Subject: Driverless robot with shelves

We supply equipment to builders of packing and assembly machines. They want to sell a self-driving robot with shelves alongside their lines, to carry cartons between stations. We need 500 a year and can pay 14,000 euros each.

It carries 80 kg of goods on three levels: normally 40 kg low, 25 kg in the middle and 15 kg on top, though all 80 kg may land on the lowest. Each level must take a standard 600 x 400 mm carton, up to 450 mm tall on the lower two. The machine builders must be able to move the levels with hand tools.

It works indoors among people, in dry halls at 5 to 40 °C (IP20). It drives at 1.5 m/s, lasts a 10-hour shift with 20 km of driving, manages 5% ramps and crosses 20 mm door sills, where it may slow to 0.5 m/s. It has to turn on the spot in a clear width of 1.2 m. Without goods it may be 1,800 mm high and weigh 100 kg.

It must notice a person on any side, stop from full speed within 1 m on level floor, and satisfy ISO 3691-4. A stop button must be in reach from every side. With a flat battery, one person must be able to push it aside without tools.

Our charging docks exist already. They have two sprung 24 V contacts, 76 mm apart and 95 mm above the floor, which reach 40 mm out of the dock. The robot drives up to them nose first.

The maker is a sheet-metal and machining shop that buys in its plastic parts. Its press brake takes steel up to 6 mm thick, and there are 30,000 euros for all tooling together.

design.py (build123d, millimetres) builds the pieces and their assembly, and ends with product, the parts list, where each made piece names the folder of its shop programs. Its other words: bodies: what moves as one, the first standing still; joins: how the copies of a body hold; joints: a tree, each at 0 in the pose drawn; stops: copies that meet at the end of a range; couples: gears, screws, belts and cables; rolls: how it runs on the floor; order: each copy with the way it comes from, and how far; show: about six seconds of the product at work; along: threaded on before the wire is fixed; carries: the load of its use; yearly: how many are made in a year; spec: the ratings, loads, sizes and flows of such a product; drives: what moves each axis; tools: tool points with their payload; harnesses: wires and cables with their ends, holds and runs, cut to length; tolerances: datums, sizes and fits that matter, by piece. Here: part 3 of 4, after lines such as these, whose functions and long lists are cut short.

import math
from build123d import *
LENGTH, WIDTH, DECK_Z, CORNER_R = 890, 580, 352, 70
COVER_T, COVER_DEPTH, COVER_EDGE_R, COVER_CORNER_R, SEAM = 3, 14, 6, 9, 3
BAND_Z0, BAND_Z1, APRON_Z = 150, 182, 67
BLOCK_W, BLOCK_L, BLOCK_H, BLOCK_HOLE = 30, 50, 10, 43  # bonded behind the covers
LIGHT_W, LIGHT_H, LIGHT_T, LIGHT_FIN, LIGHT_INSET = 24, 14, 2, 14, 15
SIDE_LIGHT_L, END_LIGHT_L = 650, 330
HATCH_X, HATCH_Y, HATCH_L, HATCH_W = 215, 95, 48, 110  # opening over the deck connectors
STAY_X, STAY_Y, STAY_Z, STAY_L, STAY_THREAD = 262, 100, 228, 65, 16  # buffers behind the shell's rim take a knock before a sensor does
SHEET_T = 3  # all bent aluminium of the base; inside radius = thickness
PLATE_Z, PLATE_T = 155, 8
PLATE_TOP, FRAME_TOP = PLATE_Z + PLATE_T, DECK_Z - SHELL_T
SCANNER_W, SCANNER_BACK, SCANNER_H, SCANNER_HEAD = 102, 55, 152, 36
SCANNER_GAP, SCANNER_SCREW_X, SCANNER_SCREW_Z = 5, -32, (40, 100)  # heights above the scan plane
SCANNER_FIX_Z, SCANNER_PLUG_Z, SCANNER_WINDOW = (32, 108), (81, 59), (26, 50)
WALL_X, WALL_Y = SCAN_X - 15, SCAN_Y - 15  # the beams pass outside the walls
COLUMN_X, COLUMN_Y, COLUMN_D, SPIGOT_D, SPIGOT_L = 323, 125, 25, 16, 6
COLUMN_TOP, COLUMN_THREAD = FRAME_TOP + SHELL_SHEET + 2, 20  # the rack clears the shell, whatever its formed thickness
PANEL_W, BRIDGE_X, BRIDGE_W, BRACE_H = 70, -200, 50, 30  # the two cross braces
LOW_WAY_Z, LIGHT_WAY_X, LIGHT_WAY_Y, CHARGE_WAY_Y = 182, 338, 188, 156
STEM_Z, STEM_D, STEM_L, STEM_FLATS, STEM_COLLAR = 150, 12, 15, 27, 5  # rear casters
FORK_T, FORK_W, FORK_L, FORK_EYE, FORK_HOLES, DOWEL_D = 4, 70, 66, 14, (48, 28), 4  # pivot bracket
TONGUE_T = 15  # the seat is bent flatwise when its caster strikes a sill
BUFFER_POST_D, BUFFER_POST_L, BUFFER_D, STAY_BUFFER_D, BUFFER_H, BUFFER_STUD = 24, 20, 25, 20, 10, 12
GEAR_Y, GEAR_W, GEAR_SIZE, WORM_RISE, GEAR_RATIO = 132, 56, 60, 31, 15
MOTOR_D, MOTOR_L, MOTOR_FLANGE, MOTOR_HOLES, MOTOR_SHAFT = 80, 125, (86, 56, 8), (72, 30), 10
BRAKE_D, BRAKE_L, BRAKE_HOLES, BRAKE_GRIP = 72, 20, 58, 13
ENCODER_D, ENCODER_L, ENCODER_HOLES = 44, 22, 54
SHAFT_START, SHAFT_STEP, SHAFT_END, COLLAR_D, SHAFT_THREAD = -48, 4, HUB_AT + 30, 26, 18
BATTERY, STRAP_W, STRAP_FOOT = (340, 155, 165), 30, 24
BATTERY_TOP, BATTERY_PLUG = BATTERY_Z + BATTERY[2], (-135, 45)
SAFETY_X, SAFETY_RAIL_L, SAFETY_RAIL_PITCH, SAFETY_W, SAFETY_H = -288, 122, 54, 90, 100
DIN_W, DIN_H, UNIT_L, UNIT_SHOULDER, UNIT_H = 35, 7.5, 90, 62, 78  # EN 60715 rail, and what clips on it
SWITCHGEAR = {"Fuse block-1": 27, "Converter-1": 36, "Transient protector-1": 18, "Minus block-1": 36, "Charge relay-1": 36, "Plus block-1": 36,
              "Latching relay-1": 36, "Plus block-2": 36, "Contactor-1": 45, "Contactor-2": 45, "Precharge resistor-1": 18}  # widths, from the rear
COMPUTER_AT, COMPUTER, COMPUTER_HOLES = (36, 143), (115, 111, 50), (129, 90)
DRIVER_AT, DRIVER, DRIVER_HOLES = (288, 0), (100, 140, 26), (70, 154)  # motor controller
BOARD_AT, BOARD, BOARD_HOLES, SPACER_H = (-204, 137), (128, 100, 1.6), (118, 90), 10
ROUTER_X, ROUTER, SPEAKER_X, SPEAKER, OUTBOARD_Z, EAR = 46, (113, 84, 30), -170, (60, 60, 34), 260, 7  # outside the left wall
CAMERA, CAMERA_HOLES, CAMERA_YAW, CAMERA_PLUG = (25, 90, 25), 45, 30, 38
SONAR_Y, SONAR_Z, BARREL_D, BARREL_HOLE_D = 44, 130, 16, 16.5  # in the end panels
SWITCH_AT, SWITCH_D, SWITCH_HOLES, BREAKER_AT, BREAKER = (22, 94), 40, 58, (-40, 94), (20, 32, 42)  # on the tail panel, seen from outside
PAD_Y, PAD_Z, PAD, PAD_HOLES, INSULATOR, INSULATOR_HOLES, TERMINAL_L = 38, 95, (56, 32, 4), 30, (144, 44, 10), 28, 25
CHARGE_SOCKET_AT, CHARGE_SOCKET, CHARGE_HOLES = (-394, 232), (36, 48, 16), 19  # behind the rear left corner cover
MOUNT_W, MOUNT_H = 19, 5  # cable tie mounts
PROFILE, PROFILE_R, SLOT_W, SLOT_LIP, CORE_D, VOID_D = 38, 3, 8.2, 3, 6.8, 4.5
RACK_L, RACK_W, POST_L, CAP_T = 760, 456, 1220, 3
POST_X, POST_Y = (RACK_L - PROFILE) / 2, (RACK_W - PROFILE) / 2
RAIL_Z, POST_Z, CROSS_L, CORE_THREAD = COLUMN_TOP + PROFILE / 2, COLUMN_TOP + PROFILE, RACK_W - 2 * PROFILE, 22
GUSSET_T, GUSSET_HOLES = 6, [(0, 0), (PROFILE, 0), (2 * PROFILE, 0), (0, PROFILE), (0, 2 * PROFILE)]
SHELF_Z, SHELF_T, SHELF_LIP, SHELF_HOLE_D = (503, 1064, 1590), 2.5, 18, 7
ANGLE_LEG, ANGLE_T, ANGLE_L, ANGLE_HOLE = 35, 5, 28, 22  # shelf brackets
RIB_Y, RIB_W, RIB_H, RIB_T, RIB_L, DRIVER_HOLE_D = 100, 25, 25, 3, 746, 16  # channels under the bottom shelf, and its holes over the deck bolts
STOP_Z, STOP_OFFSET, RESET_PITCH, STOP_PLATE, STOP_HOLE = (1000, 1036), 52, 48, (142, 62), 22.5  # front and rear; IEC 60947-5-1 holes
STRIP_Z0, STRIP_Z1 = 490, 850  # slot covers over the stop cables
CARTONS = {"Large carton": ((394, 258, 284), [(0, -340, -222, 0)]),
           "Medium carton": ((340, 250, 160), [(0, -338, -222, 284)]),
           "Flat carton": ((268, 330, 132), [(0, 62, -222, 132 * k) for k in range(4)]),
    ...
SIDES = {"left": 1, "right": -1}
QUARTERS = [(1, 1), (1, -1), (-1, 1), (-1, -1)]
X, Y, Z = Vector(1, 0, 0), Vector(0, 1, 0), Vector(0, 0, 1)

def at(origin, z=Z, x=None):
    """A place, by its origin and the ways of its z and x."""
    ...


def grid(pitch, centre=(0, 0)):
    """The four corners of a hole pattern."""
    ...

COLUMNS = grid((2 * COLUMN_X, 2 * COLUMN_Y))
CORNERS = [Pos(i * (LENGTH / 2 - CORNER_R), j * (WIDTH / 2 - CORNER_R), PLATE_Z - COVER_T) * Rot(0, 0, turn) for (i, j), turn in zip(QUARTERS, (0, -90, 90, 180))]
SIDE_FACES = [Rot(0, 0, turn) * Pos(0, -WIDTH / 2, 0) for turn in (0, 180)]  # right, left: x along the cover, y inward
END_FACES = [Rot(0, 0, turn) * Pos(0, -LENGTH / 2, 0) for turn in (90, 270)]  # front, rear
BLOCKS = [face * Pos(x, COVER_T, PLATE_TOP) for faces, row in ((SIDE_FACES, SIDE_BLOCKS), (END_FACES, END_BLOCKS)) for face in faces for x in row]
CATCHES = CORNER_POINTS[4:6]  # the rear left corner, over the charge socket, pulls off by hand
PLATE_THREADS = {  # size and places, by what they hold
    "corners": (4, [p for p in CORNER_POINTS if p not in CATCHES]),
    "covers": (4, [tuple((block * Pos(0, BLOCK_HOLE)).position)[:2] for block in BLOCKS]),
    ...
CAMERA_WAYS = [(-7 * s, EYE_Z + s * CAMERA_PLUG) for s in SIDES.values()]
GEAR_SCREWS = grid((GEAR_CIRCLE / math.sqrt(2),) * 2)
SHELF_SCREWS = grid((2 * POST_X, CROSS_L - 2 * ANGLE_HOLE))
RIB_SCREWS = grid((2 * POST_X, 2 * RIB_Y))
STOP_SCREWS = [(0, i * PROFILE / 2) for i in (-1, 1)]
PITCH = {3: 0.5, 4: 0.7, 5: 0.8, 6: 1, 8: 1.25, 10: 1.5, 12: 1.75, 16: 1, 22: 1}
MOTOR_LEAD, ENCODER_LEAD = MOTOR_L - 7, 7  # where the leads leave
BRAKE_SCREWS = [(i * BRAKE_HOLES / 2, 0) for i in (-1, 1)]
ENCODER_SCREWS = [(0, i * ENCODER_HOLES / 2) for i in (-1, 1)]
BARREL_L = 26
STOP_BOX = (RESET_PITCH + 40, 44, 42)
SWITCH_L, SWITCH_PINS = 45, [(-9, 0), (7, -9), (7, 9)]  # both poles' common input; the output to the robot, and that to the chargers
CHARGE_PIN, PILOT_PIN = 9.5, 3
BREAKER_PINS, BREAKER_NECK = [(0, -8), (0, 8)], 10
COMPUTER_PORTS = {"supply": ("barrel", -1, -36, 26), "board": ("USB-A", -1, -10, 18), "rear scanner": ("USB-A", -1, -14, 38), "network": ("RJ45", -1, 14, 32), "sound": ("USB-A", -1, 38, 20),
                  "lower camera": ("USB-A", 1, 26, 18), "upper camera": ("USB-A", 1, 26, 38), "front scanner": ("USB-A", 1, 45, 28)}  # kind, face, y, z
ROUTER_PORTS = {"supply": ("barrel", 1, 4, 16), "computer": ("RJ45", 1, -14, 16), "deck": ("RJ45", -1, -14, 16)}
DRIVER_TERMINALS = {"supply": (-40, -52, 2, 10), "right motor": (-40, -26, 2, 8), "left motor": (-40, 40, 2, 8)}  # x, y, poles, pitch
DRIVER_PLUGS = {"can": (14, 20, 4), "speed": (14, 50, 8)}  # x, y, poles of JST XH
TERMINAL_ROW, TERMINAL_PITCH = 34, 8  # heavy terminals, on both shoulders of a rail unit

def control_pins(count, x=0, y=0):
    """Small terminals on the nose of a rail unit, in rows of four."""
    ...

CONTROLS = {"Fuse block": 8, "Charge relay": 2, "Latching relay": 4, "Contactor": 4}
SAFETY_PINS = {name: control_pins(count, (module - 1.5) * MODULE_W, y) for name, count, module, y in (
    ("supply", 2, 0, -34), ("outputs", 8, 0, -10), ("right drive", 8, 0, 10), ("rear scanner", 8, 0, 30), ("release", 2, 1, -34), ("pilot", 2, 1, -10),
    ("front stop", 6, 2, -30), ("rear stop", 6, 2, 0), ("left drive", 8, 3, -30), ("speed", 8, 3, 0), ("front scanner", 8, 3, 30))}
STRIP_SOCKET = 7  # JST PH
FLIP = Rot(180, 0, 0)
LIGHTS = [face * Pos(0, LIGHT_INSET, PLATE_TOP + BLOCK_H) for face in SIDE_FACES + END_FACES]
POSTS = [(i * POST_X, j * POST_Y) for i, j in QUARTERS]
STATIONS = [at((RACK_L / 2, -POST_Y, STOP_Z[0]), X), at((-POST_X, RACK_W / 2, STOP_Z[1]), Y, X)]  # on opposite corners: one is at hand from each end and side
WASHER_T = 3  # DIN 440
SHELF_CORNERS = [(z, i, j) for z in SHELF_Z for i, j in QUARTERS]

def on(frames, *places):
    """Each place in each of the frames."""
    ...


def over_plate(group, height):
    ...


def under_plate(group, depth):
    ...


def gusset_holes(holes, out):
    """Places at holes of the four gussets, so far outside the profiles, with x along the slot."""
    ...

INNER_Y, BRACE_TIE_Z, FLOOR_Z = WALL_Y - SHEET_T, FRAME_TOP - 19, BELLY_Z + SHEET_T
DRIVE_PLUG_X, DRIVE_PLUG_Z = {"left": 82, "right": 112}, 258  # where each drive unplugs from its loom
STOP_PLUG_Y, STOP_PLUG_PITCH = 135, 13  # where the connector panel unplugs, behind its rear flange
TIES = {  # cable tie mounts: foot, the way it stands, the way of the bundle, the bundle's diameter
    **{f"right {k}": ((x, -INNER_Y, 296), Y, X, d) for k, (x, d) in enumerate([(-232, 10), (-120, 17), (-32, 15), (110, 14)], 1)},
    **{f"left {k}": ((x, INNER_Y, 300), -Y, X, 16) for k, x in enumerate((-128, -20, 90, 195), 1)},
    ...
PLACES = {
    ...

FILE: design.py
    "Side cover": on(SIDE_FACES, at((0, COVER_DEPTH, BAND_Z0), -Y)),
    "End cover": on(END_FACES, at((0, COVER_DEPTH, BAND_Z0), -Y)),
    "Cover block": BLOCKS,
    "Cover screw": over_plate("covers", BLOCK_H + LIGHT_T),
    "Corner cover": CORNERS,
    "Corner screw": under_plate("corners", COVER_T),
    "Corner ball stud": [Pos(x, y, PLATE_Z) for x, y in CATCHES],
    "Ball stud nut": [Pos(x, y, PLATE_Z - COVER_T) * FLIP for x, y in CATCHES],
    "Ball stud socket": [Pos(x, y, PLATE_Z) for x, y in CATCHES],
    "Side diffuser": LIGHTS[:2],
    "End diffuser": LIGHTS[2:],
    "Side LED strip": on(LIGHTS[:2], (0, LIGHT_W / 2, LIGHT_T)),
    "End LED strip": on(LIGHTS[2:], (0, LIGHT_W / 2, LIGHT_T)),
    # rack
    "Long rail": [at((0, s * POST_Y, RAIL_Z), X, Z) for s in SIDES.values()],
    "Cross rail": [at((s * (POST_X - PROFILE / 2), 0, RAIL_Z), Y, X * s) for s in (1, -1)],
    "Deck washer": [Pos(x, y, POST_Z) for x, y in COLUMNS],
    "Deck bolt, thread lock": [Pos(x, y, POST_Z + WASHER_T) for x, y in COLUMNS],
    "Post": [Pos(x, y, POST_Z) for x, y in POSTS],
    "Gusset": [at((i * POST_X, j * (RACK_W + GUSSET_T) / 2 - i * GUSSET_T / 2, RAIL_Z), Y * i, X * -i) for i, j in QUARTERS],
    "Corner bolt, thread lock": gusset_holes(GUSSET_HOLES[:2], GUSSET_T),
    "Gusset screw, thread lock": gusset_holes(GUSSET_HOLES[2:], GUSSET_T),
    "Rail slot nut": gusset_holes(GUSSET_HOLES[2:3], -SLOT_LIP),
    "Post slot nut": gusset_holes(GUSSET_HOLES[3:], -SLOT_LIP) + on(STATIONS, *[at((x, y, -SLOT_LIP), Z, Y) for x, y in STOP_SCREWS]),
    "Bottom shelf": [Pos(0, 0, SHELF_Z[0])],
    "Shelf rib": [Pos(0, s * RIB_Y, SHELF_Z[0]) * FLIP for s in SIDES.values()],
    "Rib screw": [Pos(x, y, SHELF_Z[0] + SHELF_T) for x, y in RIB_SCREWS],
    "Rib nut": [Pos(x, y, SHELF_Z[0] - RIB_T) * FLIP for x, y in RIB_SCREWS],
    "Shelf": [Pos(0, 0, z) for z in SHELF_Z[1:]],
    "Shelf bracket": [at((i * POST_X, j * CROSS_L / 2, z), X * j, Y * -j) for z, i, j in SHELF_CORNERS],
    "Shelf slot nut": [at((i * POST_X, j * (CROSS_L / 2 + SLOT_LIP), z - ANGLE_HOLE), Y * -j, Z) for z, i, j in SHELF_CORNERS],
    "Post screw, thread lock": [at((i * POST_X, j * (CROSS_L / 2 - ANGLE_T), z - ANGLE_HOLE), Y * -j) for z, i, j in SHELF_CORNERS],
    "Shelf screw": [Pos(x, y, z + SHELF_T) for z in SHELF_Z for x, y in SHELF_SCREWS],
    "Shelf nut": [Pos(x, y, z - ANGLE_T) * FLIP for z in SHELF_Z for x, y in SHELF_SCREWS],
    "End cap": [Pos(x, y, POST_Z + POST_L) for x, y in POSTS] + [at((i * RACK_L / 2, j * POST_Y, RAIL_Z), X * i) for i, j in QUARTERS],
    "Stop plate": STATIONS,
    "Stop plate screw, thread lock": on(STATIONS, *[(x, y, GUSSET_T) for x, y in STOP_SCREWS]),
    "Stop button collar": on(STATIONS, (STOP_OFFSET, 0, GUSSET_T)),
    "Emergency stop button": on(STATIONS, (STOP_OFFSET, 0, GUSSET_T)),
    "Reset button": on(STATIONS, (STOP_OFFSET + RESET_PITCH, 0, GUSSET_T)),
    "Stop contact block": on(STATIONS, (STOP_OFFSET + RESET_PITCH / 2, 0, 0)),
    "Slot strip": [Rot(0, 0, turn) * Pos(POST_X - PROFILE / 2, -POST_Y, STRIP_Z0) for turn in (0, 180)],
    **{name: [Pos(x, y, SHELF_Z[shelf] + SHELF_T + z) for shelf, x, y, z in spots] for name, (_, spots) in CARTONS.items()}}


def placed(name, piece):
    return [place * piece for place in PLACES[name]]


def each(*pieces):
    """The names of all copies of these pieces."""
    return [f"{piece}-{k + 1}" for piece in pieces for k in range(len(PLACES[piece]))]


def share(k, count, *pieces):
    """The copies that belong to the k-th of so many like groups."""
    return [name for piece in pieces for name in each(piece)[k * len(PLACES[piece]) // count:(k + 1) * len(PLACES[piece]) // count]]


def frame_of(copy):
    piece, _, number = copy.rpartition("-")
    return Plane(PLACES[piece][int(number) - 1])


# ---------------------------------------------------------------- wiring
# Rails
#   BAT+, SW+   battery, 24 V 50 Ah with its own 50 A fuse, to the 30 A breaker, and on to both poles of the disconnect switch beside it. Nothing else hangs on them.
#   MAIN+       behind the first pole: the latching relay alone.
#   CHARGE+     behind the second pole, on the first plus block: the charge socket (15 A), the charge relay and through it the pads (PAD+, 25 A).
#               The open switch thus parts battery, chargers and robot from each other.
#   ON+         behind the latching relay, which the power button sets and the interface board releases; on the second plus block.
#   DRIVE+      ON+ through both contactors in series to the motor controller: 26 A, 70 A for a second. The first closes a second ahead, and charges the controller's
#               bus through 47 ohm across the other (0.6 A at most, 0.2 s at 4,700 uF), which then closes on some 6 A. With both open, no way is left.
#   REG+        ON+ through the transient protector (10 A fuse) and the converter: 24 V 6 A. Electronic fuses of 3 A feed SAFE+ (safety controller, scanners, encoders,
#               coils, brakes, the motor controller's logic) and PC+ (computer, cameras, speaker); of 2 A, VIN (interface board, lights, ultrasound) and NET+ (router).
# Loads
#   Each motor: one channel of the motor controller, by its own leads. Each encoder and brake: the safety controller, by the drive's lead and a loom.
#   The safety controller feeds the encoders, checks each track against its inverse, and hands copies on to the motor controller (speed cable).
#   Both stop buttons with their reset buttons (stop cables, signal loom), both scanners and the brake release button: inputs of the safety controller.
#   So are the charge socket's pilot contacts: while the charger's plug bridges them, contactors and brakes stay dropped.
#   Ultrasound, lights, power button, and CAN to motor controller and battery: interface board. Board, cameras, speaker and scan data: USB ports of the computer.
# Stopping
#   RUN drops and the motors brake at 1.5 m/s2 into the battery: 0.75 m from full speed, or from the 1 m/s allowed downhill, at 0.67 m/s2. At rest, or at once if the speed doesn't fall, ENABLE, contactors and brakes drop.
#   On a dead robot each brake is freed by its lever, through the front wheel arch; the safety controller takes the open coil circuit as a stop.
# Run time
#   The wires' amps are their greatest. In the mean the electronics take 74 W, and 20 km of driving in 10 h take 22 W.

OUTER, INNER = -1, 1  # shoulders of the switchgear
CORE_COLOURS = ["white", "brown", "green", "yellow", "grey", "pink", "blue", "red"]  # DIN 47100
HEAVY, MOTOR_WIRE, FEED, FUSED, COIL, CONTROL, SIGNAL = "6 mm2 silicone", "2.5 mm2 silicone", "1.5 mm2 flex", "0.75 mm2", "0.5 mm2", "AWG22", "AWG24"
LOOMS_IN, BATTERY_IN, LABELS = "Cover screw-1", "Strap screw, thread lock-1", "a label on each lead names its socket"
IN_SLOT = POST_X - 12


def plug(copy, by, place, out=Z, row=X, **more):
    """An end, given in the copy's own frame."""
    frame = frame_of(copy)
    origin, out, row = (frame.from_local_coords(Vector(v)) for v in (place, out, row))
    return {"on": copy, "by": by, "at": list(origin), "out": list(out - frame.origin), "row": list(row - frame.origin), **more}


def terminals(copy, points, z, out=Z, by="ferrule"):
    pins = [Vector(x, y, z) for x, y in points]
    return plug(copy, by, sum(pins, Vector()) / len(pins), out, pins={str(k): list(frame_of(copy).from_local_coords(p)) for k, p in enumerate(pins, 1)})


def shoulder(copy, side, *poles):
    """Heavy terminals, counted in pitches from the unit's middle."""
    return terminals(copy, [(k * TERMINAL_PITCH, side * TERMINAL_ROW) for k in poles], UNIT_SHOULDER)


def controls(copy):
    return terminals(copy, control_pins(CONTROLS[copy[:-2]]), UNIT_H)


def safety(name):
    return terminals("Safety controller-1", SAFETY_PINS[name], SAFETY_H)


def driver(name):
    if name in DRIVER_PLUGS:
        x, y, poles = DRIVER_PLUGS[name]
        return plug("Motor controller-1", f"JST XH {poles}", (x, y, DRIVER[2]), Z, Y, keyed=LABELS)
    x, y, poles, pitch = DRIVER_TERMINALS[name]
    return terminals("Motor controller-1", [(x, y + (k - (poles - 1) / 2) * pitch) for k in range(poles)], DRIVER[2])


def port(copy, name):
    size, ports = {"Computer-1": (COMPUTER, COMPUTER_PORTS), "Router-1": (ROUTER, ROUTER_PORTS)}[copy]
    kind, face, y, z = ports[name]
    return plug(copy, kind, (face * size[0] / 2, y, z), X * face, Y)


def header(*numbers):
    return {f"J{k}": {"board": "Interface board-1", "ref": f"J{k}", "keyed": LABELS} for k in numbers}


def scanner(k, data=False):
    return plug(f"Safety scanner-{k}", "M8 4" if data else "M12 8", (-SCANNER_BACK, 0, SCANNER_PLUG_Z[data]), -X, Y)


def barrel_back(copy, poles):
    return plug(copy, f"JST PH {poles}", (0, 0, -BARREL_L), -Z, keyed=LABELS)


def light_ends(k):
    return {"side light": plug(f"Side LED strip-{k}", "JST PH 3", (SIDE_LIGHT_L / 2, 0, STRIP_SOCKET / 2), X, Y, keyed=LABELS),
            "end light": plug(f"End LED strip-{k}", "JST PH 3", (-END_LIGHT_L / 2, 0, STRIP_SOCKET / 2), -X, Y, keyed=LABELS)}


def ties(*names):
    return {name: {"tie": mount, "at": list(Vector(foot) + up * (MOUNT_H + d / 2)), "along": list(along)}
            for mount, (name, (foot, up, along, d)) in zip(each("Tie mount"), TIES.items()) if name in names}


def breakout(place, along):
    return {"at": list(place), "along": list(along)}


def wires(start, end, size, amps, *nets):
    """Single wires, each as "net colour", from pin to pin onward."""
    (a, i), (b, j) = ((name.partition(".")[0], int(name.partition(".")[2] or 1)) for name in (start, end))
    return [[net.split()[0], f"{a}.{i + k}", f"{b}.{j + k}", f"{size} {net.split()[1]}", amps] for k, net in enumerate(nets)]


def cable(kind, d, start, end, amps, *nets):
    cores = [[net, str(k), str(k), colour, amps] for k, (net, colour) in enumerate(zip(nets, CORE_COLOURS), 1)]
    return {"kind": kind, "d": d, "from": start, "to": end, **({"cores": cores} if nets else {"amps": amps})}


def scanner_cable(start, end, k):
    return cable("8x0.25 cable", 5.9, start, end, 0.25, "SAFE+", "GND", f"OSSD{k}A", f"OSSD{k}B", *[f"FIELD{k}{c}" for c in "ABCD"])


def can_cable(start, end):
    return cable("4x0.14 screened twisted-pair cable", 4.4, start, end, 0.05, "CANH", "CANL", "GND", "GND")


def sonar_wires(k):
    return wires(f"J{4 + k}", f"sonar {k}", SIGNAL, 0.02, "+5V red", f"SONAR{k} white", "GND black")


def light_wires(k, end):
    return wires(f"J{8 + k}", end, SIGNAL, 0.2, "+24V red", f"LIGHT{k} green", "GND black")


def braided(*via):
    return {"via": list(via), "cover": "braid"}


def lead(name, start, end, way, singles=(), cables=(), after=LOOMS_IN):
    """A harness of one run, from end "a" to end "b"."""
    return {"name": name, "after": after, "ends": {"a": start, "b": end}, "holds": ties(*way), "runs": [["a", *way, "b"]], "wires": list(singles), "cables": list(cables)}


def link(name, start, end, length, size, amps, *nets):
    return lead(name, start, end, [length], wires("a", "b", size, amps, *nets))


def patch(name, kind, d, start, end, *way):
    return lead(name, start, end, way, cables=[cable(kind, d, "a", "b", 0.4)])


def drive_plug(side, way, mate):
    """One half of the inline pair at which a drive comes off."""
    place = (DRIVE_PLUG_X[side], SIDES[side] * (INNER_Y - 2 * MOUNT_H), DRIVE_PLUG_Z)
    return {"by": "Micro-Fit 2x4", "at": list(place), "out": list(X * way), "row": list(Z), "mates": mate}


def encoder_cable(start, end, side):
    return cable("6x0.14 screened flexible twisted-pair cable", 4.8, start, end, 0.05, "ENC5V", "GND", *[f"{side.upper()}_{track}" for track in ("A", "NOT_A", "B", "NOT_B")])


def brake_wires(start, end, side):
    return wires(start, end, CONTROL + " flex", 0.3, f"{side.upper()}_BRAKE red", "GND blue")


def stop_nets(k):
    return ["TEST1", f"STOP{k}A", "TEST2", f"STOP{k}B", "TEST1", f"RESET{k}"]


def stop_plugs(way, mate):
    """Halves of the inline pairs of both deck sockets; a socket's half passes its hole and its nut."""
    return {f"stop {k}": {"by": "Micro-Fit 2x3", "at": [HATCH_X - PANEL_W / 2 - 2 * MOUNT_H, STOP_PLUG_Y, BRACE_TIE_Z + (k - 1.5) * STOP_PLUG_PITCH],
                          "out": list(Y * way), "row": list(X), "mates": f"{mate}.stop {k}", "keyed": LABELS} for k in (1, 2)}


def stop_wires(start, k):
    return wires(f"{start} {k}", f"stop {k}", SIGNAL, 0.02, *[f"{net} {colour}" for net, colour in zip(stop_nets(k), CORE_COLOURS)])

def stop_cable(k, name, leaves, way, climb, lead_end, *top):
    """From the deck along a rail, and up under the strip in a post's slot. Its plug is wired after threading."""
    s, holds = (1, -1)[k - 1], [step for step in way if isinstance(step, str)]
    up = [[s * x, -s * y, z] for x, y, z in ((297, 180, 402), (322, POST_Y, 430), (IN_SLOT, POST_Y, STRIP_Z0 - 10), *top)]
    return {"name": name, "after": f"Reset button-{k}", "holds": ties(*holds),
            "ends": {"deck": plug(f"Stop socket-{k}", "M12 8", (0, 0, 10), exit=leaves, fitted_in_place=True, keyed=LABELS), "buttons": plug(f"Stop contact block-{k}", "lead", *lead_end)},
            "runs": [{"via": ["deck", *way], "dressed": True}, {"via": [holds[-1], climb, *up, "buttons"], "dressed": True}],
            "cables": [cable("6x0.25 cable", 5.2, "deck", "buttons", 0.02, *stop_nets(k))]}


def switch_terminal(k):
    return terminals("Disconnect switch-1", [SWITCH_PINS[k]], -SWITCH_L, -Z)


def breaker_terminal(k):
    return terminals("Breaker-1", [BREAKER_PINS[k]], -BREAKER[2], -Z)


def charge_contacts(pins, **rating):
    """Crimped on the harness board, and snapped into the back of the socket."""
    pins = [Vector(x, -CHARGE_SOCKET[1] / 2, CHARGE_SOCKET[2] / 2 + z) for x, z in pins]
    return plug("Charge socket-1", "bullet", sum(pins, Vector()) / len(pins), -Y, pins={str(k): list(frame_of("Charge socket-1").from_local_coords(p)) for k, p in enumerate(pins, 1)}, **rating)


HARNESSES = [
    {**link("Breaker link", switch_terminal(0), breaker_terminal(1), 82, HEAVY, 30, "SW+ red"), "after": "Switch screw-1"},
    link("Charge link", shoulder("Plus block-1", INNER, -0.5), shoulder("Charge relay-1", INNER, 0), 58, HEAVY, 25, "CHARGE+ red"),
    link("Relay link", shoulder("Latching relay-1", OUTER, 0), shoulder("Plus block-2", OUTER, -0.5), 58, HEAVY, 30, "ON+ red"),
    link("Contactor feed", shoulder("Plus block-2", OUTER, 1.5), shoulder("Contactor-1", OUTER, 0.5), 58, HEAVY, 26, "ON+ red"),
    link("Contactor link", shoulder("Contactor-1", INNER, 0.5), shoulder("Contactor-2", INNER, -0.5), 64, HEAVY, 26, "K1+ red"),
    link("Precharge feed", shoulder("Contactor-2", INNER, 0.5), shoulder("Precharge resistor-1", INNER, 0), 50, HEAVY, 0.6, "K1+ red"),
    link("Precharge link", shoulder("Precharge resistor-1", OUTER, 0), shoulder("Contactor-2", OUTER, 0.5), 50, HEAVY, 0.6, "DRIVE+ red"),
    link("Protector return", shoulder("Minus block-1", OUTER, -0.5), shoulder("Transient protector-1", OUTER, 0.5), 35, FEED, 4.7, "GND black"),
    link("Converter feed", shoulder("Transient protector-1", INNER, -0.5, 0.5), shoulder("Converter-1", INNER, 0.5, -0.5), 41, FEED, 4.7, "CLEAN+ red", "GND black"),
    link("Fuse feed", shoulder("Converter-1", OUTER, -0.5, 0.5), shoulder("Fuse block-1", OUTER, 0.5, -0.5), 45, FEED, 4.4, "REG+ red", "GND black"),

    # The leads to both end panels are long enough to be made up outside the bay, before the panel is screwed on.
    {"name": "Battery loom", "after": LOOMS_IN,
     "ends": {"battery": plug("Battery-1", "SB50", (BATTERY_PLUG[0], -BATTERY_PLUG[1], BATTERY[2]), after=BATTERY_IN), "minus": shoulder("Minus block-1", INNER, 1.5),
              "breaker": breaker_terminal(0), "main pole": switch_terminal(1), "charge pole": switch_terminal(2),
              "relay": shoulder("Latching relay-1", INNER, 0), "plus": shoulder("Plus block-1", INNER, 1.5)},
     "holds": {**ties("tail power"), "riser": breakout((-208, -45, 215), Z)},
     "runs": [["main pole", 165, "tail power"], ["charge pole", 170, "tail power"], ["breaker", 190, "tail power"], braided("tail power", 190, [-208, -45, 150], "riser"),
              ["riser", 116, "battery", 138, "minus"], ["riser", 240, [-160, -90, 300], "plus"], ["riser", 270, [-150, -80, 312], "relay"]],
     "wires": wires("battery", "breaker", HEAVY, 30, "BAT+ red") + wires("main pole", "relay", HEAVY, 30, "MAIN+ red") + wires("charge pole", "plus", HEAVY, 25, "CHARGE+ red")
     + wires("battery.2", "minus", HEAVY, 30, "GND black")},

    {"name": "Drive loom", "after": LOOMS_IN,
     "ends": {"outputs": safety("outputs"), "K1": controls("Contactor-1"), "K2": controls("Contactor-2"), "drive input": safety("right drive"), "drive": drive_plug("right", -1, "Right drive lead.plug"),
              "plus": shoulder("Plus block-2", OUTER, 0.5), "protector": shoulder("Transient protector-1", OUTER, -0.5), "minus": shoulder("Minus block-1", OUTER, 0.5, 1.5),
              "charge": shoulder("Charge relay-1", OUTER, 0), "contactor": shoulder("Contactor-2", OUTER, -0.5), "supply": driver("supply"),
              **{name: plug(f"Pad terminal-{k}", "ring M4", (0, 0, TERMINAL_L), -Y, Z) for name, k in (("plus pad", 1), ("minus pad", 2))}},
     "holds": {**ties("right 1", "right 2", "right 3", "right 4", "right branch", "nose power"), "front": breakout((215, -110, 275), Y)},
     "runs": [braided("outputs", 230, [-280, -120, 315], "right 1"), ["drive input", 255, [-290, -120, 325], "right 1"],
              braided("right 1", 120, "right 2", 91, "right 3", 146, "right 4", 150, "front", 285, [208, -45, 200], [208, -45, 150], "nose power"),
              ["right 2", 135, "protector"], ["right 2", 100, "minus"], ["right 2", 85, "charge"], ["right 2", 125, "plus"],
              ["right 3", 90, "K1"], ["right 3", 120, "K2"], ["right 3", 120, "right branch", 32, "drive"], ["right 4", 110, "contactor"],
              ["front", 115, "supply"], ["nose power", 215, "plus pad"], ["nose power", 215, "minus pad"]],
     "wires": wires("contactor", "supply", HEAVY, 26, "DRIVE+ red") + wires("minus", "supply.2", HEAVY, 26, "GND black") + wires("plus", "protector", HEAVY, 4.7, "ON+ red")
     + wires("charge", "plus pad", HEAVY, 25, "PAD+ red") + wires("minus.2", "minus pad", HEAVY, 25, "GND black")
     + wires("outputs", "K1", COIL, 0.2, "K1 brown", "GND blue", "TEST1 grey", "MIRROR1 white") + wires("outputs.5", "K2", COIL, 0.2, "K2 orange", "GND blue", "TEST2 pink", "MIRROR2 violet")
     + brake_wires("drive input.7", "drive.7", "right"),
     "cables": [encoder_cable("drive input", "drive", "right")]},

    {"name": "Control loom", "after": LOOMS_IN,
     "ends": {**header(1, 7, 8, 13, 14), "fuses": controls("Fuse block-1"), "latch": controls("Latching relay-1"), "charge coil": controls("Charge relay-1"),
              "plus": shoulder("Plus block-1", INNER, 0.5), "minus": shoulder("Minus block-1", INNER, 0.5), "safety": safety("supply"), "release input": safety("release"),
              "socket": charge_contacts([(-CHARGE_PIN, 0), (CHARGE_PIN, 0)], amps=50, mm2=6), "pilot": charge_contacts([(0, -PILOT_PIN), (0, PILOT_PIN)]), "pilot input": safety("pilot"),
              "computer": port("Computer-1", "supply"), "router": port("Router-1", "supply"), "scans": port("Computer-1", "rear scanner"), "scanner": scanner(2, data=True),
              "power": barrel_back("Power button-1", 4), "release": barrel_back("Brake release button-1", 2), **{f"sonar {k}": barrel_back(f"Ultrasonic sensor-{k}", 3) for k in (3, 4)}},
     "holds": {**ties("bridge 1", "bridge 2", "bridge 3", "tail signals", "computer feed"), "gear": breakout((-208, -122, 295), X), "board": breakout((-212, 100, 285), X), "riser": breakout((-208, 45, 205), Z),
               "corner": breakout((-WALL_X, CHARGE_WAY_Y, LOW_WAY_Z), X)},
     "runs": [braided("gear", 74, "bridge 1", 67, "bridge 2", 62, "bridge 3", 74, "board"), braided("bridge 2", 160, "riser", 190, [-208, 45, 150], "tail signals"),
              ["bridge 1", 138, "fuses"], ["bridge 1", 160, "scanner"], ["bridge 1", 90, "safety"], ["bridge 3", 120, "pilot input"],
              braided("bridge 3", 255, [-310, 152, 215], "corner"), ["corner", 60, "socket"], ["corner", 60, "pilot"],
              ["gear", 76, "minus"], ["gear", 135, "plus"], ["gear", 90, "charge coil"], ["gear", 165, "latch"],
              ["board", 110, "J13"], ["board", 110, "J1"], ["board", 170, "computer feed", 70, "computer"], ["computer feed", 80, "scans"], ["board", 235, [-76, 206, 256], "router"],
              ["riser", 70, "J7"], ["riser", 75, "J8"], ["riser", 65, "J14"], ["riser", 120, "release input"],
              ["tail signals", 195, "release"], ["tail signals", 210, "power"], ["tail signals", 225, [-335, 0, 128], "sonar 3"], ["tail signals", 190, "sonar 4"]],
     "wires": wires("fuses", "safety", FUSED, 1.9, "SAFE+ brown", "GND blue") + wires("fuses.3", "J1", FUSED, 1, "VIN red", "GND blue")
     + wires("fuses.5", "computer", FUSED, 1.3, "PC+ orange", "GND blue") + wires("fuses.7", "router", FUSED, 0.2, "NET+ violet", "GND blue")
     + wires("plus", "socket", HEAVY, 15, "CHARGE+ red") + wires("minus", "socket.2", HEAVY, 15, "GND black") + wires("pilot input", "pilot", COIL, 0.01, "TEST2 pink", "PLUGGED white")
     + wires("J13", "latch", CONTROL, 0.1, "+24V red", "COIL1 grey") + wires("J13.3", "charge coil", CONTROL, 0.1, "+24V red", "COIL2 pink")
     + wires("power", "latch.3", SIGNAL, 0.1, "START+ orange", "START yellow") + wires("power.3", "J14", SIGNAL, 0.01, "BUTTON white", "GND black")
     + wires("release", "release input", SIGNAL, 0.01, "TEST1 grey", "RELEASE green") + sonar_wires(3) + sonar_wires(4),
     "cables": [cable("USB cable", 4, "scanner", "scans", 0.1)]},

    {"name": "Signal loom", "after": LOOMS_IN,
     "ends": {**header(3, 5, 6, 9, 10), **light_ends(1), "fields": safety("front scanner"), "speed output": safety("speed"), "drive input": safety("left drive"),
              "stop input 1": safety("front stop"), "stop input 2": safety("rear stop"), "drive": drive_plug("left", -1, "Left drive lead.plug"),
              "scanner": scanner(1), "speed": driver("speed"), "can": driver("can"),
              **stop_plugs(1, "Stop socket leads"), **{f"sonar {k}": barrel_back(f"Ultrasonic sensor-{k}", 3) for k in (1, 2)}},
     "holds": ties("bridge 4", "left 1", "left 2", "left 3", "left 4", "left branch", "panel branch", "panel 1", "panel 2", "panel 3", "right light", "front corner", "front light", "nose signals"),
     "runs": [braided("bridge 4", 165, [-230, 165, 306], [-190, 191, 300], "left 1", 115, "left 2", 115, "left 3", 109, "left 4", 125, [235, 190, 300], [259, 165, 308], "panel 1"),
              braided("panel 1", 128, "panel 2", 128, "panel 3", 155, "right light", 115, [LIGHT_WAY_X, -INNER_Y, LOW_WAY_Z], "front corner"),
              ["front corner", 50, "side light"], ["front corner", 50, "front light", 75, "end light"],
              ["bridge 4", 155, "fields"], ["bridge 4", 140, "stop input 1"], ["bridge 4", 155, "stop input 2"], ["bridge 4", 135, "speed output"], ["bridge 4", 120, "drive input"],
              ["left 1", 165, "J3"], ["left 1", 140, "J5"], ["left 1", 145, "J6"], ["left 1", 150, "J9"], ["left 1", 155, "J10"],
              ["left 2", 81, "left branch", 32, "drive"], ["left 4", 140, "scanner"],
              ["left 3", 105, "panel branch", 34, "stop 1"], ["panel branch", 34, "stop 2"], ["panel 1", 185, "speed"], ["panel 1", 205, "can"],
              braided("panel 1", 360, [208, 45, 200], [208, 45, 150], "nose signals"), ["nose signals", 190, "sonar 1"], ["nose signals", 225, [335, 0, 140], "sonar 2"]],
     "wires": stop_wires("stop input", 1) + stop_wires("stop input", 2) + sonar_wires(1) + sonar_wires(2)
     + light_wires(1, "side light") + light_wires(2, "end light") + brake_wires("drive input.7", "drive.7", "left"),
     "cables": [scanner_cable("fields", "scanner", 1), can_cable("J3", "can"), encoder_cable("drive input", "drive", "left"),
                cable("8x0.25 screened cable", 6.2, "speed output", "speed", 0.15, "SAFE+", "GND", "RUN", "ENABLE", *[f"{side.upper()}_COPY_{track}" for side in SIDES for track in "AB"])]},

    {"name": "Stop socket leads", "after": LOOMS_IN, "holds": ties("panel lead"),
     "ends": {**{f"socket {k}": plug(f"Stop socket-{k}", "lead", (0, 0, -12), -Z, pitch=1.5) for k in (1, 2)}, **stop_plugs(-1, "Signal loom")},
     "runs": [["socket 1", 110, [190, 50, 303], "panel lead", 34, "stop 1"], ["socket 2", 110, [190, 68, 300], "panel lead"], ["panel lead", 34, "stop 2"]],
     "wires": stop_wires("socket", 1) + stop_wires("socket", 2)},

    {"name": "Rear light loom", "after": LOOMS_IN, "ends": header(11, 12) | light_ends(2),
     "holds": {**ties("left light", "rear corner"), "wall": breakout((SHEET_T - WALL_X, LIGHT_WAY_Y, LOW_WAY_Z), X)},
     "runs": [["J11", 85, "left light", 100, "wall", 75, "rear corner", 50, "side light"], ["J12", 75, "left light"], ["wall", 70, "end light"]],
     "wires": light_wires(3, "side light") + light_wires(4, "end light")},

    *[lead(f"{side.capitalize()} motor leads", plug(f"Motor stator-{k}", "lead", (0, MOTOR_D / 2, MOTOR_LEAD), Y, pitch=5), driver(f"{side} motor"),
           [130, [140, SIDES[side] * GEAR_Y, 178], f"motor {side}", length], wires("a", "b", MOTOR_WIRE, 13, f"{side.upper()}+ red", f"{side.upper()}- black")) for k, side, length in ((1, "left", 125), (2, "right", 145))],
    *[{"name": f"{side.capitalize()} drive lead", "after": LOOMS_IN, "holds": ties(f"{side} lead"),
       "ends": {"encoder": plug(f"Encoder-{k}", "lead", (0, ENCODER_D / 2, ENCODER_LEAD), Y), "brake": plug(f"Motor brake-{k}", "lead", (0, SIDES[side] * BRAKE_D / 2, BRAKE_L / 2), Y * SIDES[side], pitch=2.5),
                "plug": drive_plug(side, 1, f"{loom}.drive")},
       # they bow forward over the plate, and so follow the bogie
       "runs": [["encoder", length, [162, SIDES[side] * GEAR_Y, 170], [215, SIDES[side] * 165, 240], f"{side} lead", 32, "plug"],
                ["brake", length - 10, [148, SIDES[side] * (GEAR_Y + 8), 175], [195, SIDES[side] * 170, 230], f"{side} lead"]],
       "wires": brake_wires("brake", "plug.7", side), "cables": [encoder_cable("encoder", "plug", side)]} for k, side, loom, length in ((1, "left", "Signal loom", 260), (2, "right", "Drive loom", 255))],
    lead("Rear scanner lead", safety("rear scanner"), scanner(2), [150], cables=[scanner_cable("a", "b", 2)]),
    lead("Battery data lead", header(4)["J4"], plug("Battery-1", "M8 4", (*BATTERY_PLUG, BATTERY[2])), [155], cables=[can_cable("a", "b")], after=BATTERY_IN),

    {"name": "Camera cables", "after": LOOMS_IN, "holds": ties("left cameras"),
     "ends": {"upper": port("Computer-1", "upper camera"), "lower": port("Computer-1", "lower camera"),
              **{side: plug(f"Depth camera-{k}", "USB-C", (0, CAMERA_PLUG, 0), -Z) for k, side in enumerate(SIDES, 1)}},
     "runs": [["upper", 125, "left cameras", 315, [WALL_X, *CAMERA_WAYS[0]], "left"], ["lower", 130, "left cameras", 290, [WALL_X, *CAMERA_WAYS[1]], "right"]],
     "cables": [cable("USB cable", 4, "upper", "left", 0.4), cable("USB cable", 4, "lower", "right", 0.4)]},
    patch("Front scan cable", "USB cable", 4, port("Computer-1", "front scanner"), scanner(1, data=True), 115, "left data", 140),
    patch("Board cable", "USB cable", 4, port("Computer-1", "board"), header(2)["J2"], 75),
    patch("Router cable", "Cat6", 5, port("Computer-1", "network"), port("Router-1", "computer"), 135, [-72, 206, 240]),
    patch("Deck network cable", "Cat6", 5, port("Router-1", "deck"), plug("Network socket-1", "RJ45", (0, 0, -24), -Z), 175, [165, 206, 245]),
    patch("Speaker lead", "USB cable", 3, plug("Speaker-1", "lead", (-SPEAKER[0] / 2, -18, 16), -X, Y), port("Computer-1", "sound"), 140, [-84, 206, 236]),

    # The front one's spare length lies in a loop on the deck.
    stop_cable(1, "Front stop cable", [-0.7, -0.7, 0],
               [383, *[[x, y, DECK_Z + 4] for x, y in ((143, -23), (176, -64), (224, -52), (239, -16))], [244, 25, 362], [268, 48, 372], [293, 25, 380], "cross 1", 110, "cross 2"],
               694, ((0, -STOP_BOX[1] / 2, -PROFILE / 2), -Y), (IN_SLOT, POST_Y, STRIP_Z1 + 5), (338, POST_Y, STRIP_Z1 + 35), (337, POST_Y - 20, STRIP_Z1 + 65)),
    stop_cable(2, "Rear stop cable", [-0.7, 0.7, 0], [144, "rail 1", 120, "rail 2", 120, "rail 3", 120, "rail 4"],
               713, ((-STOP_BOX[0] / 2, 0, -PROFILE / 2), -X, Y), (IN_SLOT, POST_Y, STOP_Z[1] - 30))]


# ---------------------------------------------------------------- pieces, bodies and joints

SHEET, BAR, EXTRUDED = "aluminium 5052-H32", "aluminium 6061-T6", "aluminium 6063-T6"
STEEL, FREE_CUTTING = "structural steel S355", "free-cutting steel 11SMnPb30"
BLACK, WHITE, ZINC, ANODISED = "#17181b paint", "#f4f2ea plastic", "zinc steel", "aluminium"  # the white is RAL 9010
LIT = "#7fdcff plastic"
CASTER = "swivel caster 125 x 32 with double ball race, 100 kg"
STEM_CASTER = "swivel caster 125 x 32 with double ball race and M12 x 15 stem, 150 high, 100 kg"
GEARBOX = "worm gearbox 15:1 with hollow output, sealed and greased for life"
MOTOR = "permanent magnet DC motor 24 V 250 W 3500 rpm with suppression capacitors"
ENCODER = "incremental encoder 5 V, 512 lines, with inverted tracks"
BRAKE = "spring-applied brake 24 V 7 W, 0.64 N m, with a latching hand release whose switch opens the coil circuit"
DRIVE_WHEEL = "drive wheel 125 x 32, polyurethane on cast iron, 20 H7 bore with keyway"
SCANNER = "safety laser scanner 270 degrees, 24 V 6 W"
STOP_BUTTON = "emergency stop button 22 mm, turn to release"


def thread(d, start, length, way=Z, male=False):
    return {"male": male, "d": d, "pitch": PITCH[d], "from": list(start), "to": list(Vector(start) + way * length)}


def made(folder, material, finish, **more):
    return {"folder": folder, "material": material, "finish": finish, **more}


def unit(name, finish, material, grams, **more):
    return {"bought": name, "finish": finish, "material": material, "grams": grams, **more}


def carton(name, colour, grams):
    return unit("carton of goods {} x {} x {}".format(*CARTONS[name][0]), colour + " paint", "card", grams, prop=True)


WASHER = unit("washer DIN 440 M8", ZINC, "steel", 13)
SLOT_NUT = unit("T-slot nut M8 for slot 8", ZINC, "steel", 13, threads=[thread(8, (0, 0, 1.5), -7.5)])
BUFFER, STAY_BUFFER = (unit(f"rubber buffer {d} x {BUFFER_H} with M6 stud", "black rubber", "rubber", grams, threads=[thread(6, (0, 0, 0), -BUFFER_STUD, male=True)])
                       for d, grams in ((BUFFER_D, 14), (STAY_BUFFER_D, 9)))

PIECES = {
    "Main plate": made("main_plate", SHEET, BLACK, threads=[thread(d, (x, y, 0), PLATE_T) for d, points in PLATE_THREADS.values() for x, y in points]),
    "Battery bay": made("battery_bay", SHEET, BLACK),
    "Front wall": made("front_wall", SHEET, BLACK),
    "Rear wall": made("rear_wall", SHEET, BLACK),
    "Bay nut": {"bought": "CLINCH M4"},
    "Nose panel": made("nose_panel", SHEET, BLACK),
    "Tail panel": made("tail_panel", SHEET, BLACK),
    "End panel nut": {"bought": "CLINCH M4"},
    "End panel screw, thread lock": {"bought": "ISO7380 M4x10"},
    "Wall nut": {"bought": "CLINCH M4"},
    "Load column": made("load_column", FREE_CUTTING, ZINC, threads=[thread(8, (0, 0, COLUMN_TOP - PLATE_TOP), -COLUMN_THREAD), thread(8, (0, 0, -SPIGOT_L), COLUMN_THREAD)]),
    "Column washer": WASHER,
    "Column screw, thread lock": {"bought": "ISO4762 M8x20"},
    "Connector panel": made("connector_panel", SHEET, BLACK),
    "Cable bridge": made("cable_bridge", SHEET, BLACK),
    "Brace nut": {"bought": "CLINCH M4"},
    "Brace screw, thread lock": {"bought": "ISO7380 M4x10"},
    "Left wheel pan": made("left_wheel_pan", STEEL, BLACK),
    "Right wheel pan": made("right_wheel_pan", STEEL, BLACK),
    "Pan screw, thread lock": {"bought": "ISO7380 M5x12"},
    "Plate grommet": unit("rubber grommet 44 x 8", "black rubber", "rubber", 6),
    "Router grommet": unit("rubber grommet 44 x 3", "black rubber", "rubber", 5),
    "Wall grommet": unit("rubber grommet 22 x 3", "black rubber", "rubber", 2),
    "Tie mount": unit("adhesive cable tie mount 19 x 19", "black plastic", "PA6", 1),
    "Caster plate": unit(CASTER, "zinc steel", "steel", 330),
    "Caster fork": unit(CASTER, "zinc steel", "steel", 520),
    "Caster wheel": unit(CASTER, "#26262b plastic", "PA6", 260),
    "Caster tyre": unit(CASTER, "#77777a plastic", "TPU", 160),
    "Rear caster stem, thread lock": unit(STEM_CASTER, "zinc steel", "steel", 210, threads=[thread(STEM_D, (0, 0, 0), STEM_L, male=True)]),
    "Rear caster fork": unit(STEM_CASTER, "zinc steel", "steel", 500),
    "Rear caster wheel": unit(STEM_CASTER, "#26262b plastic", "PA6", 260),
    "Rear caster tyre": unit(STEM_CASTER, "#77777a plastic", "TPU", 160),
    "Caster stud": {"bought": "STUD M8x25"},
    "Caster nut": {"bought": "ISO7040 M8"},
    "Pivot bracket": made("pivot_bracket", STEEL, ZINC),
    "Pivot cheek": made("pivot_cheek", STEEL, ZINC),
    "Bracket screw, thread lock": {"bought": "ISO7380 M5x12"},
    "Bracket dowel": unit("slotted spring pin ISO 8752 4 x 12", "blackened steel", "spring steel", 0.7),
    "Pivot screw": unit("shoulder screw ISO 7379 12 x 70, M10", "blackened steel", "steel", 86, threads=[thread(10, (0, 0, -FORK_W), -16, male=True)]),
    "Pivot nut": {"bought": "ISO7040 M10"},
    "Pivot boss": made("pivot_boss", STEEL, ZINC),
    "Pivot bush": unit("flanged polymer plain bearing 12 x 14 x 12", "dark grey plastic", "PA6", 1),
    "Swing arm": made("swing_arm", STEEL, ZINC),
    "Caster arm": made("caster_arm", STEEL, ZINC),
    "Caster seat": made("caster_seat", STEEL, ZINC, threads=[thread(STEM_D, (0, 0, 0), TONGUE_T)]),
    "Droop stop": made("droop_stop", STEEL, ZINC),
    "Droop stop screw, thread lock": {"bought": "ISO7380 M5x14"},
    "Buffer seat": made("buffer_seat", STEEL, ZINC),
    "Buffer post": made("buffer_post", BAR, "aluminium", threads=[thread(6, (0, 0, 0), BUFFER_POST_L)]),
    "Rebound buffer": BUFFER,
    "Bump buffer": BUFFER,
    "Bearing housing": made("bearing_housing", BAR, "aluminium"),
    "Housing screw, thread lock": {"bought": "ISO4762 M6x45"},
    "Bearing outer ring": {"bought": "BEARING 6004"},
    "Bearing inner ring": {"bought": "BEARING 6004"},
    "Bearing spacer": made("bearing_spacer", FREE_CUTTING, "steel"),
    "Bore circlip": unit("circlip DIN 472 42 x 1.75", "blackened steel", "spring steel", 6, flexible=True),
    "Shaft circlip": unit("circlip DIN 471 20 x 1.2", "blackened steel", "spring steel", 1.5),
    "Wheel shaft": made("wheel_shaft", "steel C45", "blackened steel", threads=[thread(8, (0, 0, SHAFT_END), -SHAFT_THREAD)]),
    "Gearbox key": unit("parallel key DIN 6885 A 5 x 5 x 28", "steel", "steel", 5),
    "Wheel key": unit("parallel key DIN 6885 A 6 x 6 x 20", "steel", "steel", 5),
    "Wheel hub": unit(DRIVE_WHEEL, "grey paint", "cast iron", 1100),
    "Drive tyre": unit(DRIVE_WHEEL, "#2a2a2e plastic", "TPU", 115),
    "Wheel washer": WASHER,
    "Wheel screw, thread lock": {"bought": "ISO4762 M8x20"},
    "Gearbox case": unit(GEARBOX, "aluminium", "aluminium A380", 750, threads=[thread(6, (x, s * GEAR_W / 2, z), -15 * s, Y) for x, z in GEAR_SCREWS for s in SIDES.values()]),
    "Worm wheel": unit(GEARBOX, "bronze", "phosphor bronze", 400),
    "Worm": unit(GEARBOX, "steel", "steel", 120),
    "Motor stator": unit(MOTOR, "black paint", "steel", 1700, threads=[thread(5, (x, y, 0), 10) for x, y in grid(MOTOR_HOLES)] + [thread(3, (x, y, MOTOR_L), -9) for x, y in BRAKE_SCREWS]),
    "Motor rotor": unit(MOTOR, "copper", "steel", 1000),
    "Motor screw, thread lock": {"bought": "ISO4762 M5x16"},
    "Motor brake": unit(BRAKE, "zinc steel", "steel", 330, threads=[thread(3, (x, y, BRAKE_L), -8) for x, y in ENCODER_SCREWS]),
    "Brake lever": unit(BRAKE, "zinc steel", "steel", 25),
    "Brake disc": unit(BRAKE, "steel", "steel", 30),
    "Brake screw, thread lock": {"bought": "ISO4762 M3x20"},
    "Encoder": unit(ENCODER, "dark grey plastic", "PA6", 50),
    "Encoder disc": unit(ENCODER, "steel", "steel", 10),
    "Encoder screw": {"bought": "ISO7380 M3x8"},
    "Battery mat": made("battery_mat", "foam", "black rubber"),
    "Edge trim": unit("self-adhesive rubber edge trim for 8 mm plate, 120 long", "black rubber", "rubber", 12),
    "Battery": unit("lithium NMC battery 24 V 50 Ah with BMS protection, 50 A fuse, thermistor and carrying handle", "#23364f plastic", "ABS", 9500),
    "Battery strap": made("battery_strap", SHEET, BLACK),
    "Strap screw, thread lock": {"bought": "ISO7380 M5x12"},
    "Switchgear rail": unit("DIN rail EN 60715 35 x 7.5, 396 long", "zinc steel", "steel", 143),
    "Safety rail": unit("DIN rail EN 60715 35 x 7.5, 122 long", "zinc steel", "steel", 44),
    "Rail screw, thread lock": {"bought": "ISO7380 M4x8"},
    "Fuse block": unit("DIN rail fuse block 24 V, electronic and self-resetting, two channels of 3 A and two of 2 A", "grey plastic", "PA6", 90),
    "Converter": unit("DIN rail DC-DC converter 18-36 V to 24 V 6 A", "aluminium", "aluminium 6063-T6", 450),
    "Transient protector": unit("DIN rail transient protector 24 V with 10 A fuse", "dark grey plastic", "PA6", 90),
    "Minus block": unit("DIN rail distribution block 80 A, eight bridged terminals, blue", "#2858b0 plastic", "PA6", 110),
    "Charge relay": unit("DIN rail relay 24 V DC 40 A, one make contact, with coil diode", "light grey plastic", "PA6", 200),
    "Breaker": unit("panel circuit breaker 32 V DC 30 A, push to reset, M16 neck", "black plastic", "PA6", 45, threads=[thread(BARREL_D, (0, 0, 0), BREAKER_NECK, male=True)]),
    "Latching relay": unit("DIN rail latching relay 24 V DC 63 A with fused button input and release coil", "light grey plastic", "PA6", 220),
    "Plus block": unit("DIN rail distribution block 80 A, eight bridged terminals, red", "#b02820 plastic", "PA6", 110),
    "Contactor": unit("DIN rail safety contactor 24 V DC 40 A with twin terminals, mirror contact and coil diode", "dark grey plastic", "PA6", 480),
    "Precharge resistor": unit("clip-on power resistor module 47 ohm, for 15 W", "aluminium", "aluminium 6063-T6", 90),
    "Safety controller": unit("DIN rail modular safety controller 24 V 5 W with speed monitor for two encoders", "#e8c010 plastic", "PA6", 600),
    "End clamp": unit("screw-down end clamp for rail modules", "grey plastic", "PA6", 12),
    "Computer": unit("fanless compact PC 24 V 25 W", "dark grey paint", "aluminium 6063-T6", 750),
    "Motor controller": unit("two-channel DC motor controller 24 V, 2 x 40 A peak, regenerative, with CAN, quick-stop and enable inputs", "aluminium", "aluminium 6063-T6", 480),
    "Unit screw, thread lock": {"bought": "ISO7380 M4x10"},
    "Board spacer": unit("hex spacer M3 x 10, male-female", "brass", "brass C360", 2, threads=[thread(3, (0, 0, 0), -6, male=True), thread(3, (0, 0, SPACER_H), -8)]),
    "Interface board": made("interface_board", "FR4", "green"),
    "Board screw": {"bought": "ISO7380 M3x8"},
    "Router": unit("dual-band wireless router 24 V 5 W", "light grey plastic", "ABS", 180),
    "Speaker": unit("cased USB loudspeaker with amplifier, 5 V 2 W", "black plastic", "ABS", 110),
    "Outboard screw": {"bought": "ISO7380 M4x8"},
    "Disconnect switch": unit("two-pole rotary battery disconnect switch 48 V 63 A, inputs bridged", "black plastic", "PA6", 150),
    "Switch screw": {"bought": "ISO7380 M4x10"},
    "Power button": unit("panel push button M16, two make contacts, 24 V", "#2858b0 plastic", "PA6", 12, threads=[thread(BARREL_D, (0, 0, 0), -10, male=True)]),
    "Brake release button": unit("panel push button M16, one make contact, 24 V", "#e8c010 plastic", "PA6", 12, threads=[thread(BARREL_D, (0, 0, 0), -10, male=True)]),
    "Panel nut": unit("panel nut M16 x 1", "nickel", "brass C360", 4, threads=[thread(BARREL_D, (0, 0, 0), 4)]),
    "Stop socket": unit("M12 panel socket, 8 poles, M16 thread, with potted leads", "nickel", "brass C360", 22, threads=[thread(BARREL_D, (0, 0, 0), -12, male=True)]),
    "Network socket": unit("RJ45 panel coupler M22", "black plastic", "PA6", 15, threads=[thread(22, (0, 0, 0), -24, male=True)]),
    "Network socket nut": unit("panel nut M22 x 1", "nickel", "brass C360", 9, threads=[thread(22, (0, 0, 0), 5)]),
    "Charge socket": unit("finger-safe charging connector 24 V 50 A with two pilot contacts; its crimped contacts snap in from behind", "#b02820 plastic", "PC", 35),
    "Socket screw": {"bought": "ISO4762 M3x20"},
    "Pad insulator": made("pad_insulator", "acetal (POM)", "black plastic"),
    "Insulator sleeve": unit("compression limiter for M4, 10 long", "zinc steel", "steel", 1.3),
    "Insulator screw": {"bought": "ISO7380 M4x16"},
    "Charging pad": made("charging_pad", "brass C260", "nickel"),
    "Pad screw": {"bought": "ISO10642 M4x20"},
    "Pad nut": {"bought": "ISO10511 M4"},
    "Contact screw, thread lock": {"bought": "ISO10642 M4x12"},
    "Pad terminal": unit("brass hex spacer nut M4 x 25", "brass", "brass C360", 9, threads=[thread(4, (0, 0, 0), TERMINAL_L)]),
    "Terminal screw, thread lock": {"bought": "ISO7380 M4x8"},
    "Scanner bracket": made("scanner_bracket", SHEET, BLACK),
    "Safety scanner": unit(SCANNER, "#e8c010 paint", "aluminium A380", 1050, threads=[thread(5, (SCANNER_SCREW_X, s * SCANNER_W / 2, z), -11 * s, Y) for s in SIDES.values() for z in SCANNER_SCREW_Z]),
    "Scanner window": unit(SCANNER, "black plastic", "PC", 150),
    "Scanner nut": {"bought": "CLINCH M5"},
    "Seat screw, thread lock": {"bought": "ISO7380 M5x10"},
    "Scanner screw, thread lock": {"bought": "ISO7380 M5x12"},
    "Camera bracket": made("camera_bracket", SHEET, BLACK),
    "Depth camera": unit("USB stereo depth camera 5 V 2 W, 90 x 25 x 25", "dark grey paint", "aluminium 6063-T6", 72, threads=[thread(3, (0, s * CAMERA_HOLES / 2, 0), 4) for s in SIDES.values()]),
    "Camera screw, thread lock": {"bought": "ISO7380 M3x6"},
    "Camera bracket screw, thread lock": {"bought": "ISO7380 M4x10"},
    "Ultrasonic sensor": unit("ultrasonic range sensor M16, 5 V 0.1 W", "black plastic", "PA6", 18, threads=[thread(BARREL_D, (0, 0, 0), -10, male=True)]),
    "Top shell": made("top_shell", "ABS", WHITE),
    "Shell collar": unit("flanged rubber bush 25 x 31 x 4, flange 38 x 4.5", "black rubber", "rubber", 5),
    "Shell stay": unit("hex spacer M6 x 65, female-female", ZINC, "steel", 38, threads=[thread(6, (0, 0, 0), STAY_THREAD), thread(6, (0, 0, STAY_L), -STAY_THREAD)]),
    "Stay buffer": STAY_BUFFER,
    "Stay screw, thread lock": {"bought": "ISO7380 M6x16"},
    "Side cover": made("side_cover", "ABS", WHITE),
    "End cover": made("end_cover", "ABS", WHITE),
    "Cover block": made("cover_block", "ABS", "black plastic"),
    "Cover screw": unit("flanged button screw ISO 7380-2 M4 x 20 with nylon locking patch", "zinc steel", "steel", 2.8, threads=[thread(4, (0, 0, 0), -20, male=True)]),
    "Corner cover": made("corner_cover", "ABS", "black plastic"),
    "Corner screw": unit("flanged button screw ISO 7380-2 M4 x 8 with nylon locking patch", "zinc steel", "steel", 1.7, threads=[thread(4, (0, 0, 0), -8, male=True)]),
    "Corner ball stud": unit("ball stud M4 x 10 of a panel catch", ZINC, "steel", 2, threads=[thread(4, (0, 0, 0), -10, male=True)]),
    "Ball stud nut": {"bought": "ISO10511 M4"},
    "Ball stud socket": unit("rubber socket 12 x 8 of a panel catch, 20 N", "black rubber", "rubber", 1),
    "Side diffuser": made("side_diffuser", "PC", LIT),
    "End diffuser": made("end_diffuser", "PC", LIT),
    "Side LED strip": unit("addressable RGB LED strip 24 V 4 W, 650 long", "white plastic", "PET", 20),
    "End LED strip": unit("addressable RGB LED strip 24 V 2 W, 330 long", "white plastic", "PET", 10),
    "Long rail": made("long_rail", EXTRUDED, ANODISED),
    "Cross rail": made("cross_rail", EXTRUDED, ANODISED, threads=[thread(8, (i * PROFILE / 2, 0, j * CROSS_L / 2), -j * CORE_THREAD) for i, j in QUARTERS]),
    "Deck washer": WASHER,
    "Deck bolt, thread lock": {"bought": "ISO4762 M8x55", "finish": "blackened steel"},
    "Post": made("post", EXTRUDED, ANODISED),
    "Gusset": made("gusset", BAR, ANODISED),
    "Corner bolt, thread lock": {"bought": "ISO7380 M8x60", "finish": "blackened steel"},
    "Gusset screw, thread lock": {"bought": "ISO7380 M8x16", "finish": "blackened steel"},
    "Rail slot nut": SLOT_NUT,
    "Post slot nut": SLOT_NUT,
    "Bottom shelf": made("bottom_shelf", SHEET, BLACK),
    "Shelf rib": made("shelf_rib", EXTRUDED, BLACK),
    "Rib screw": {"bought": "ISO7380 M6x16", "finish": "blackened steel"},
    "Rib nut": {"bought": "ISO7040 M6"},
    "Shelf": made("shelf", SHEET, BLACK),
    "Shelf bracket": made("shelf_bracket", EXTRUDED, ANODISED),
    "Shelf slot nut": SLOT_NUT,
    "Post screw, thread lock": {"bought": "ISO7380 M8x16", "finish": "blackened steel"},
    "Shelf screw": {"bought": "ISO7380 M6x16", "finish": "blackened steel"},
    "Shelf nut": {"bought": "ISO7040 M6"},
    "End cap": unit("push-in end cap for 38 mm profile", "black plastic", "PA6", 5),
    "Stop plate": made("stop_plate", BAR, ANODISED),
    "Stop plate screw, thread lock": {"bought": "ISO7380 M8x16", "finish": "blackened steel"},
    "Stop button collar": unit(STOP_BUTTON, "#e8c010 plastic", "PA6", 25, threads=[thread(22, (0, 0, 0), -GUSSET_T - 8, male=True)]),
    "Emergency stop button": unit(STOP_BUTTON, "#c0281e plastic", "PA6", 20),
    "Reset button": unit("push button 22 mm", "#2858b0 plastic", "PA6", 15, threads=[thread(22, (0, 0, 0), -GUSSET_T - 8, male=True)]),
    "Stop contact block": unit("enclosed contact block, two break contacts and one make contact, 24 V 2 A", "dark grey plastic", "PA6", 100,
                               threads=[thread(22, (i * RESET_PITCH / 2, 0, 0), -10) for i in (-1, 1)]),
    "Slot strip": unit("snap-in slot cover strip 8 mm", "grey plastic", "PP", 9, flexible=True),
    "Large carton": carton("Large carton", "#9a6c3c", 9000),
    "Medium carton": carton("Medium carton", "#a86c38", 4000),
    "Flat carton": carton("Flat carton", "#9a623c", 3000),
    "Tall carton": carton("Tall carton", "#946034", 8000),
    "White flat carton": carton("White flat carton", "#ece6d6", 1500),
    "White carton": carton("White carton", "#f0e8d8", 250),
    "Small carton": carton("Small carton", "#96703f", 150),
    "Parts carton": carton("Parts carton", "#a07444", 700),
    "Rear carton": carton("Rear carton", "#945c2c", 800),
    "Corner carton": carton("Corner carton", "#d09860", 800)}

BODIES, JOINTS, STOPS, COUPLES, DRIVES, WHEELS = {"frame": ["Main plate-1"]}, [], [], [], [], []
JOINS = [["Battery bay-1", "Main plate-1", "weld"], ["Front wall-1", "Main plate-1", "weld"],  # TIG, in stitches
         ["Rear wall-1", "Main plate-1", "weld"], ["Rear wall-1", "Front wall-1", "weld"],
         *[[stud, "Main plate-1", "press"] for stud in each("Caster stud")],
         *[[nut, "Battery bay-1", "press"] for nut in each("Bay nut")],
         *[[nut, panel, "press"] for k, panel in enumerate(each("Nose panel", "Tail panel")) for nut in share(k, 2, "End panel nut")],
         *[[dowel, "Main plate-1", "press"] for dowel in each("Bracket dowel")],
         *[[rubber, "Main plate-1", "glue"] for rubber in each("Edge trim", "Ball stud socket")],
         *[[stud, socket, "snap"] for stud, socket in zip(each("Corner ball stud"), each("Ball stud socket"))],
         *[[nut, "Front wall-1", "press"] for nut in each("Wall nut")],
         *[[nut, brace, "press"] for k, brace in enumerate(each("Connector panel", "Cable bridge")) for nut in share(k, 2, "Brace nut")],
         *[[nut, bracket, "press"] for k, bracket in enumerate(each("Scanner bracket")) for nut in share(k, 4, "Scanner nut")],
         *[[module, "Switchgear rail-1", "snap"] for module in SWITCHGEAR], ["Safety controller-1", "Safety rail-1", "snap"],  # their spring clips
         *[[clamp, rail, "snap"] for k, rail in enumerate(each("Switchgear rail", "Safety rail")) for clamp in share(k, 2, "End clamp")],  # then screwed tight
         *[[strip, tube, "glue"] for strip, tube in zip(each("Side LED strip", "End LED strip"), each("Side diffuser", "End diffuser"))],
         *[[cap, profile, "press"] for cap, profile in zip(each("End cap"), each("Post", "Long rail", "Long rail"))],
         *[["Top shell-1", seat, "rests"] for seat in each("Front wall", "Rear wall", "Connector panel", "Cable bridge")],  # it lifts off once the rack is unbolted
         ["Slot strip-1", "Post-2", "snap"], ["Slot strip-2", "Post-3", "snap"], *[[mat, "Battery bay-1", "glue"] for mat in each("Battery mat")]]

COVER_BLOCKS = dict(zip(each("Side cover", "End cover"), (each("Cover block")[a:b] for a, b in ((0, 4), (4, 8), (8, 11), (11, 14)))))
JOINS += [[block, cover, "glue"] for cover, blocks in COVER_BLOCKS.items() for block in blocks]  # solvent cement
MOUNT_HOSTS = {"right": "Rear wall-1", "left": "Front wall-1", "bridge": "Cable bridge-1", "panel": "Connector panel-1", "nose": "Battery bay-1",
               "tail": "Battery bay-1", "rail": "Long rail-1", "cross": "Cross rail-1", **dict.fromkeys(("front", "rear", "motor", "computer"), "Main plate-1")}
JOINS += [[mount, MOUNT_HOSTS[name.split()[0]], "glue"] for mount, name in zip(each("Tie mount"), TIES)]
SHELVES = each("Bottom shelf", "Shelf")
STACKED = {"Medium carton-1": "Large carton-1", "White flat carton-1": "Tall carton-1",
           **{upper: lower for kind, row in (("Flat carton", 1), ("White carton", 3), ("Small carton", 2), ("Parts carton", 1)) for upper, lower in zip(each(kind)[row:], each(kind))}}
JOINS += [[copy, STACKED.get(copy, SHELVES[spot[0]]), "rests"] for kind, (_, spots) in CARTONS.items() for copy, spot in zip(each(kind), spots)]


def hinge(name, parent, place, axis, **more):
    return {"name": name, "type": "hinge", "on": parent, "moves": name, "at": list(place.position), "axis": list(axis), **more}


TOP_SPEED = 1500  # mm/s
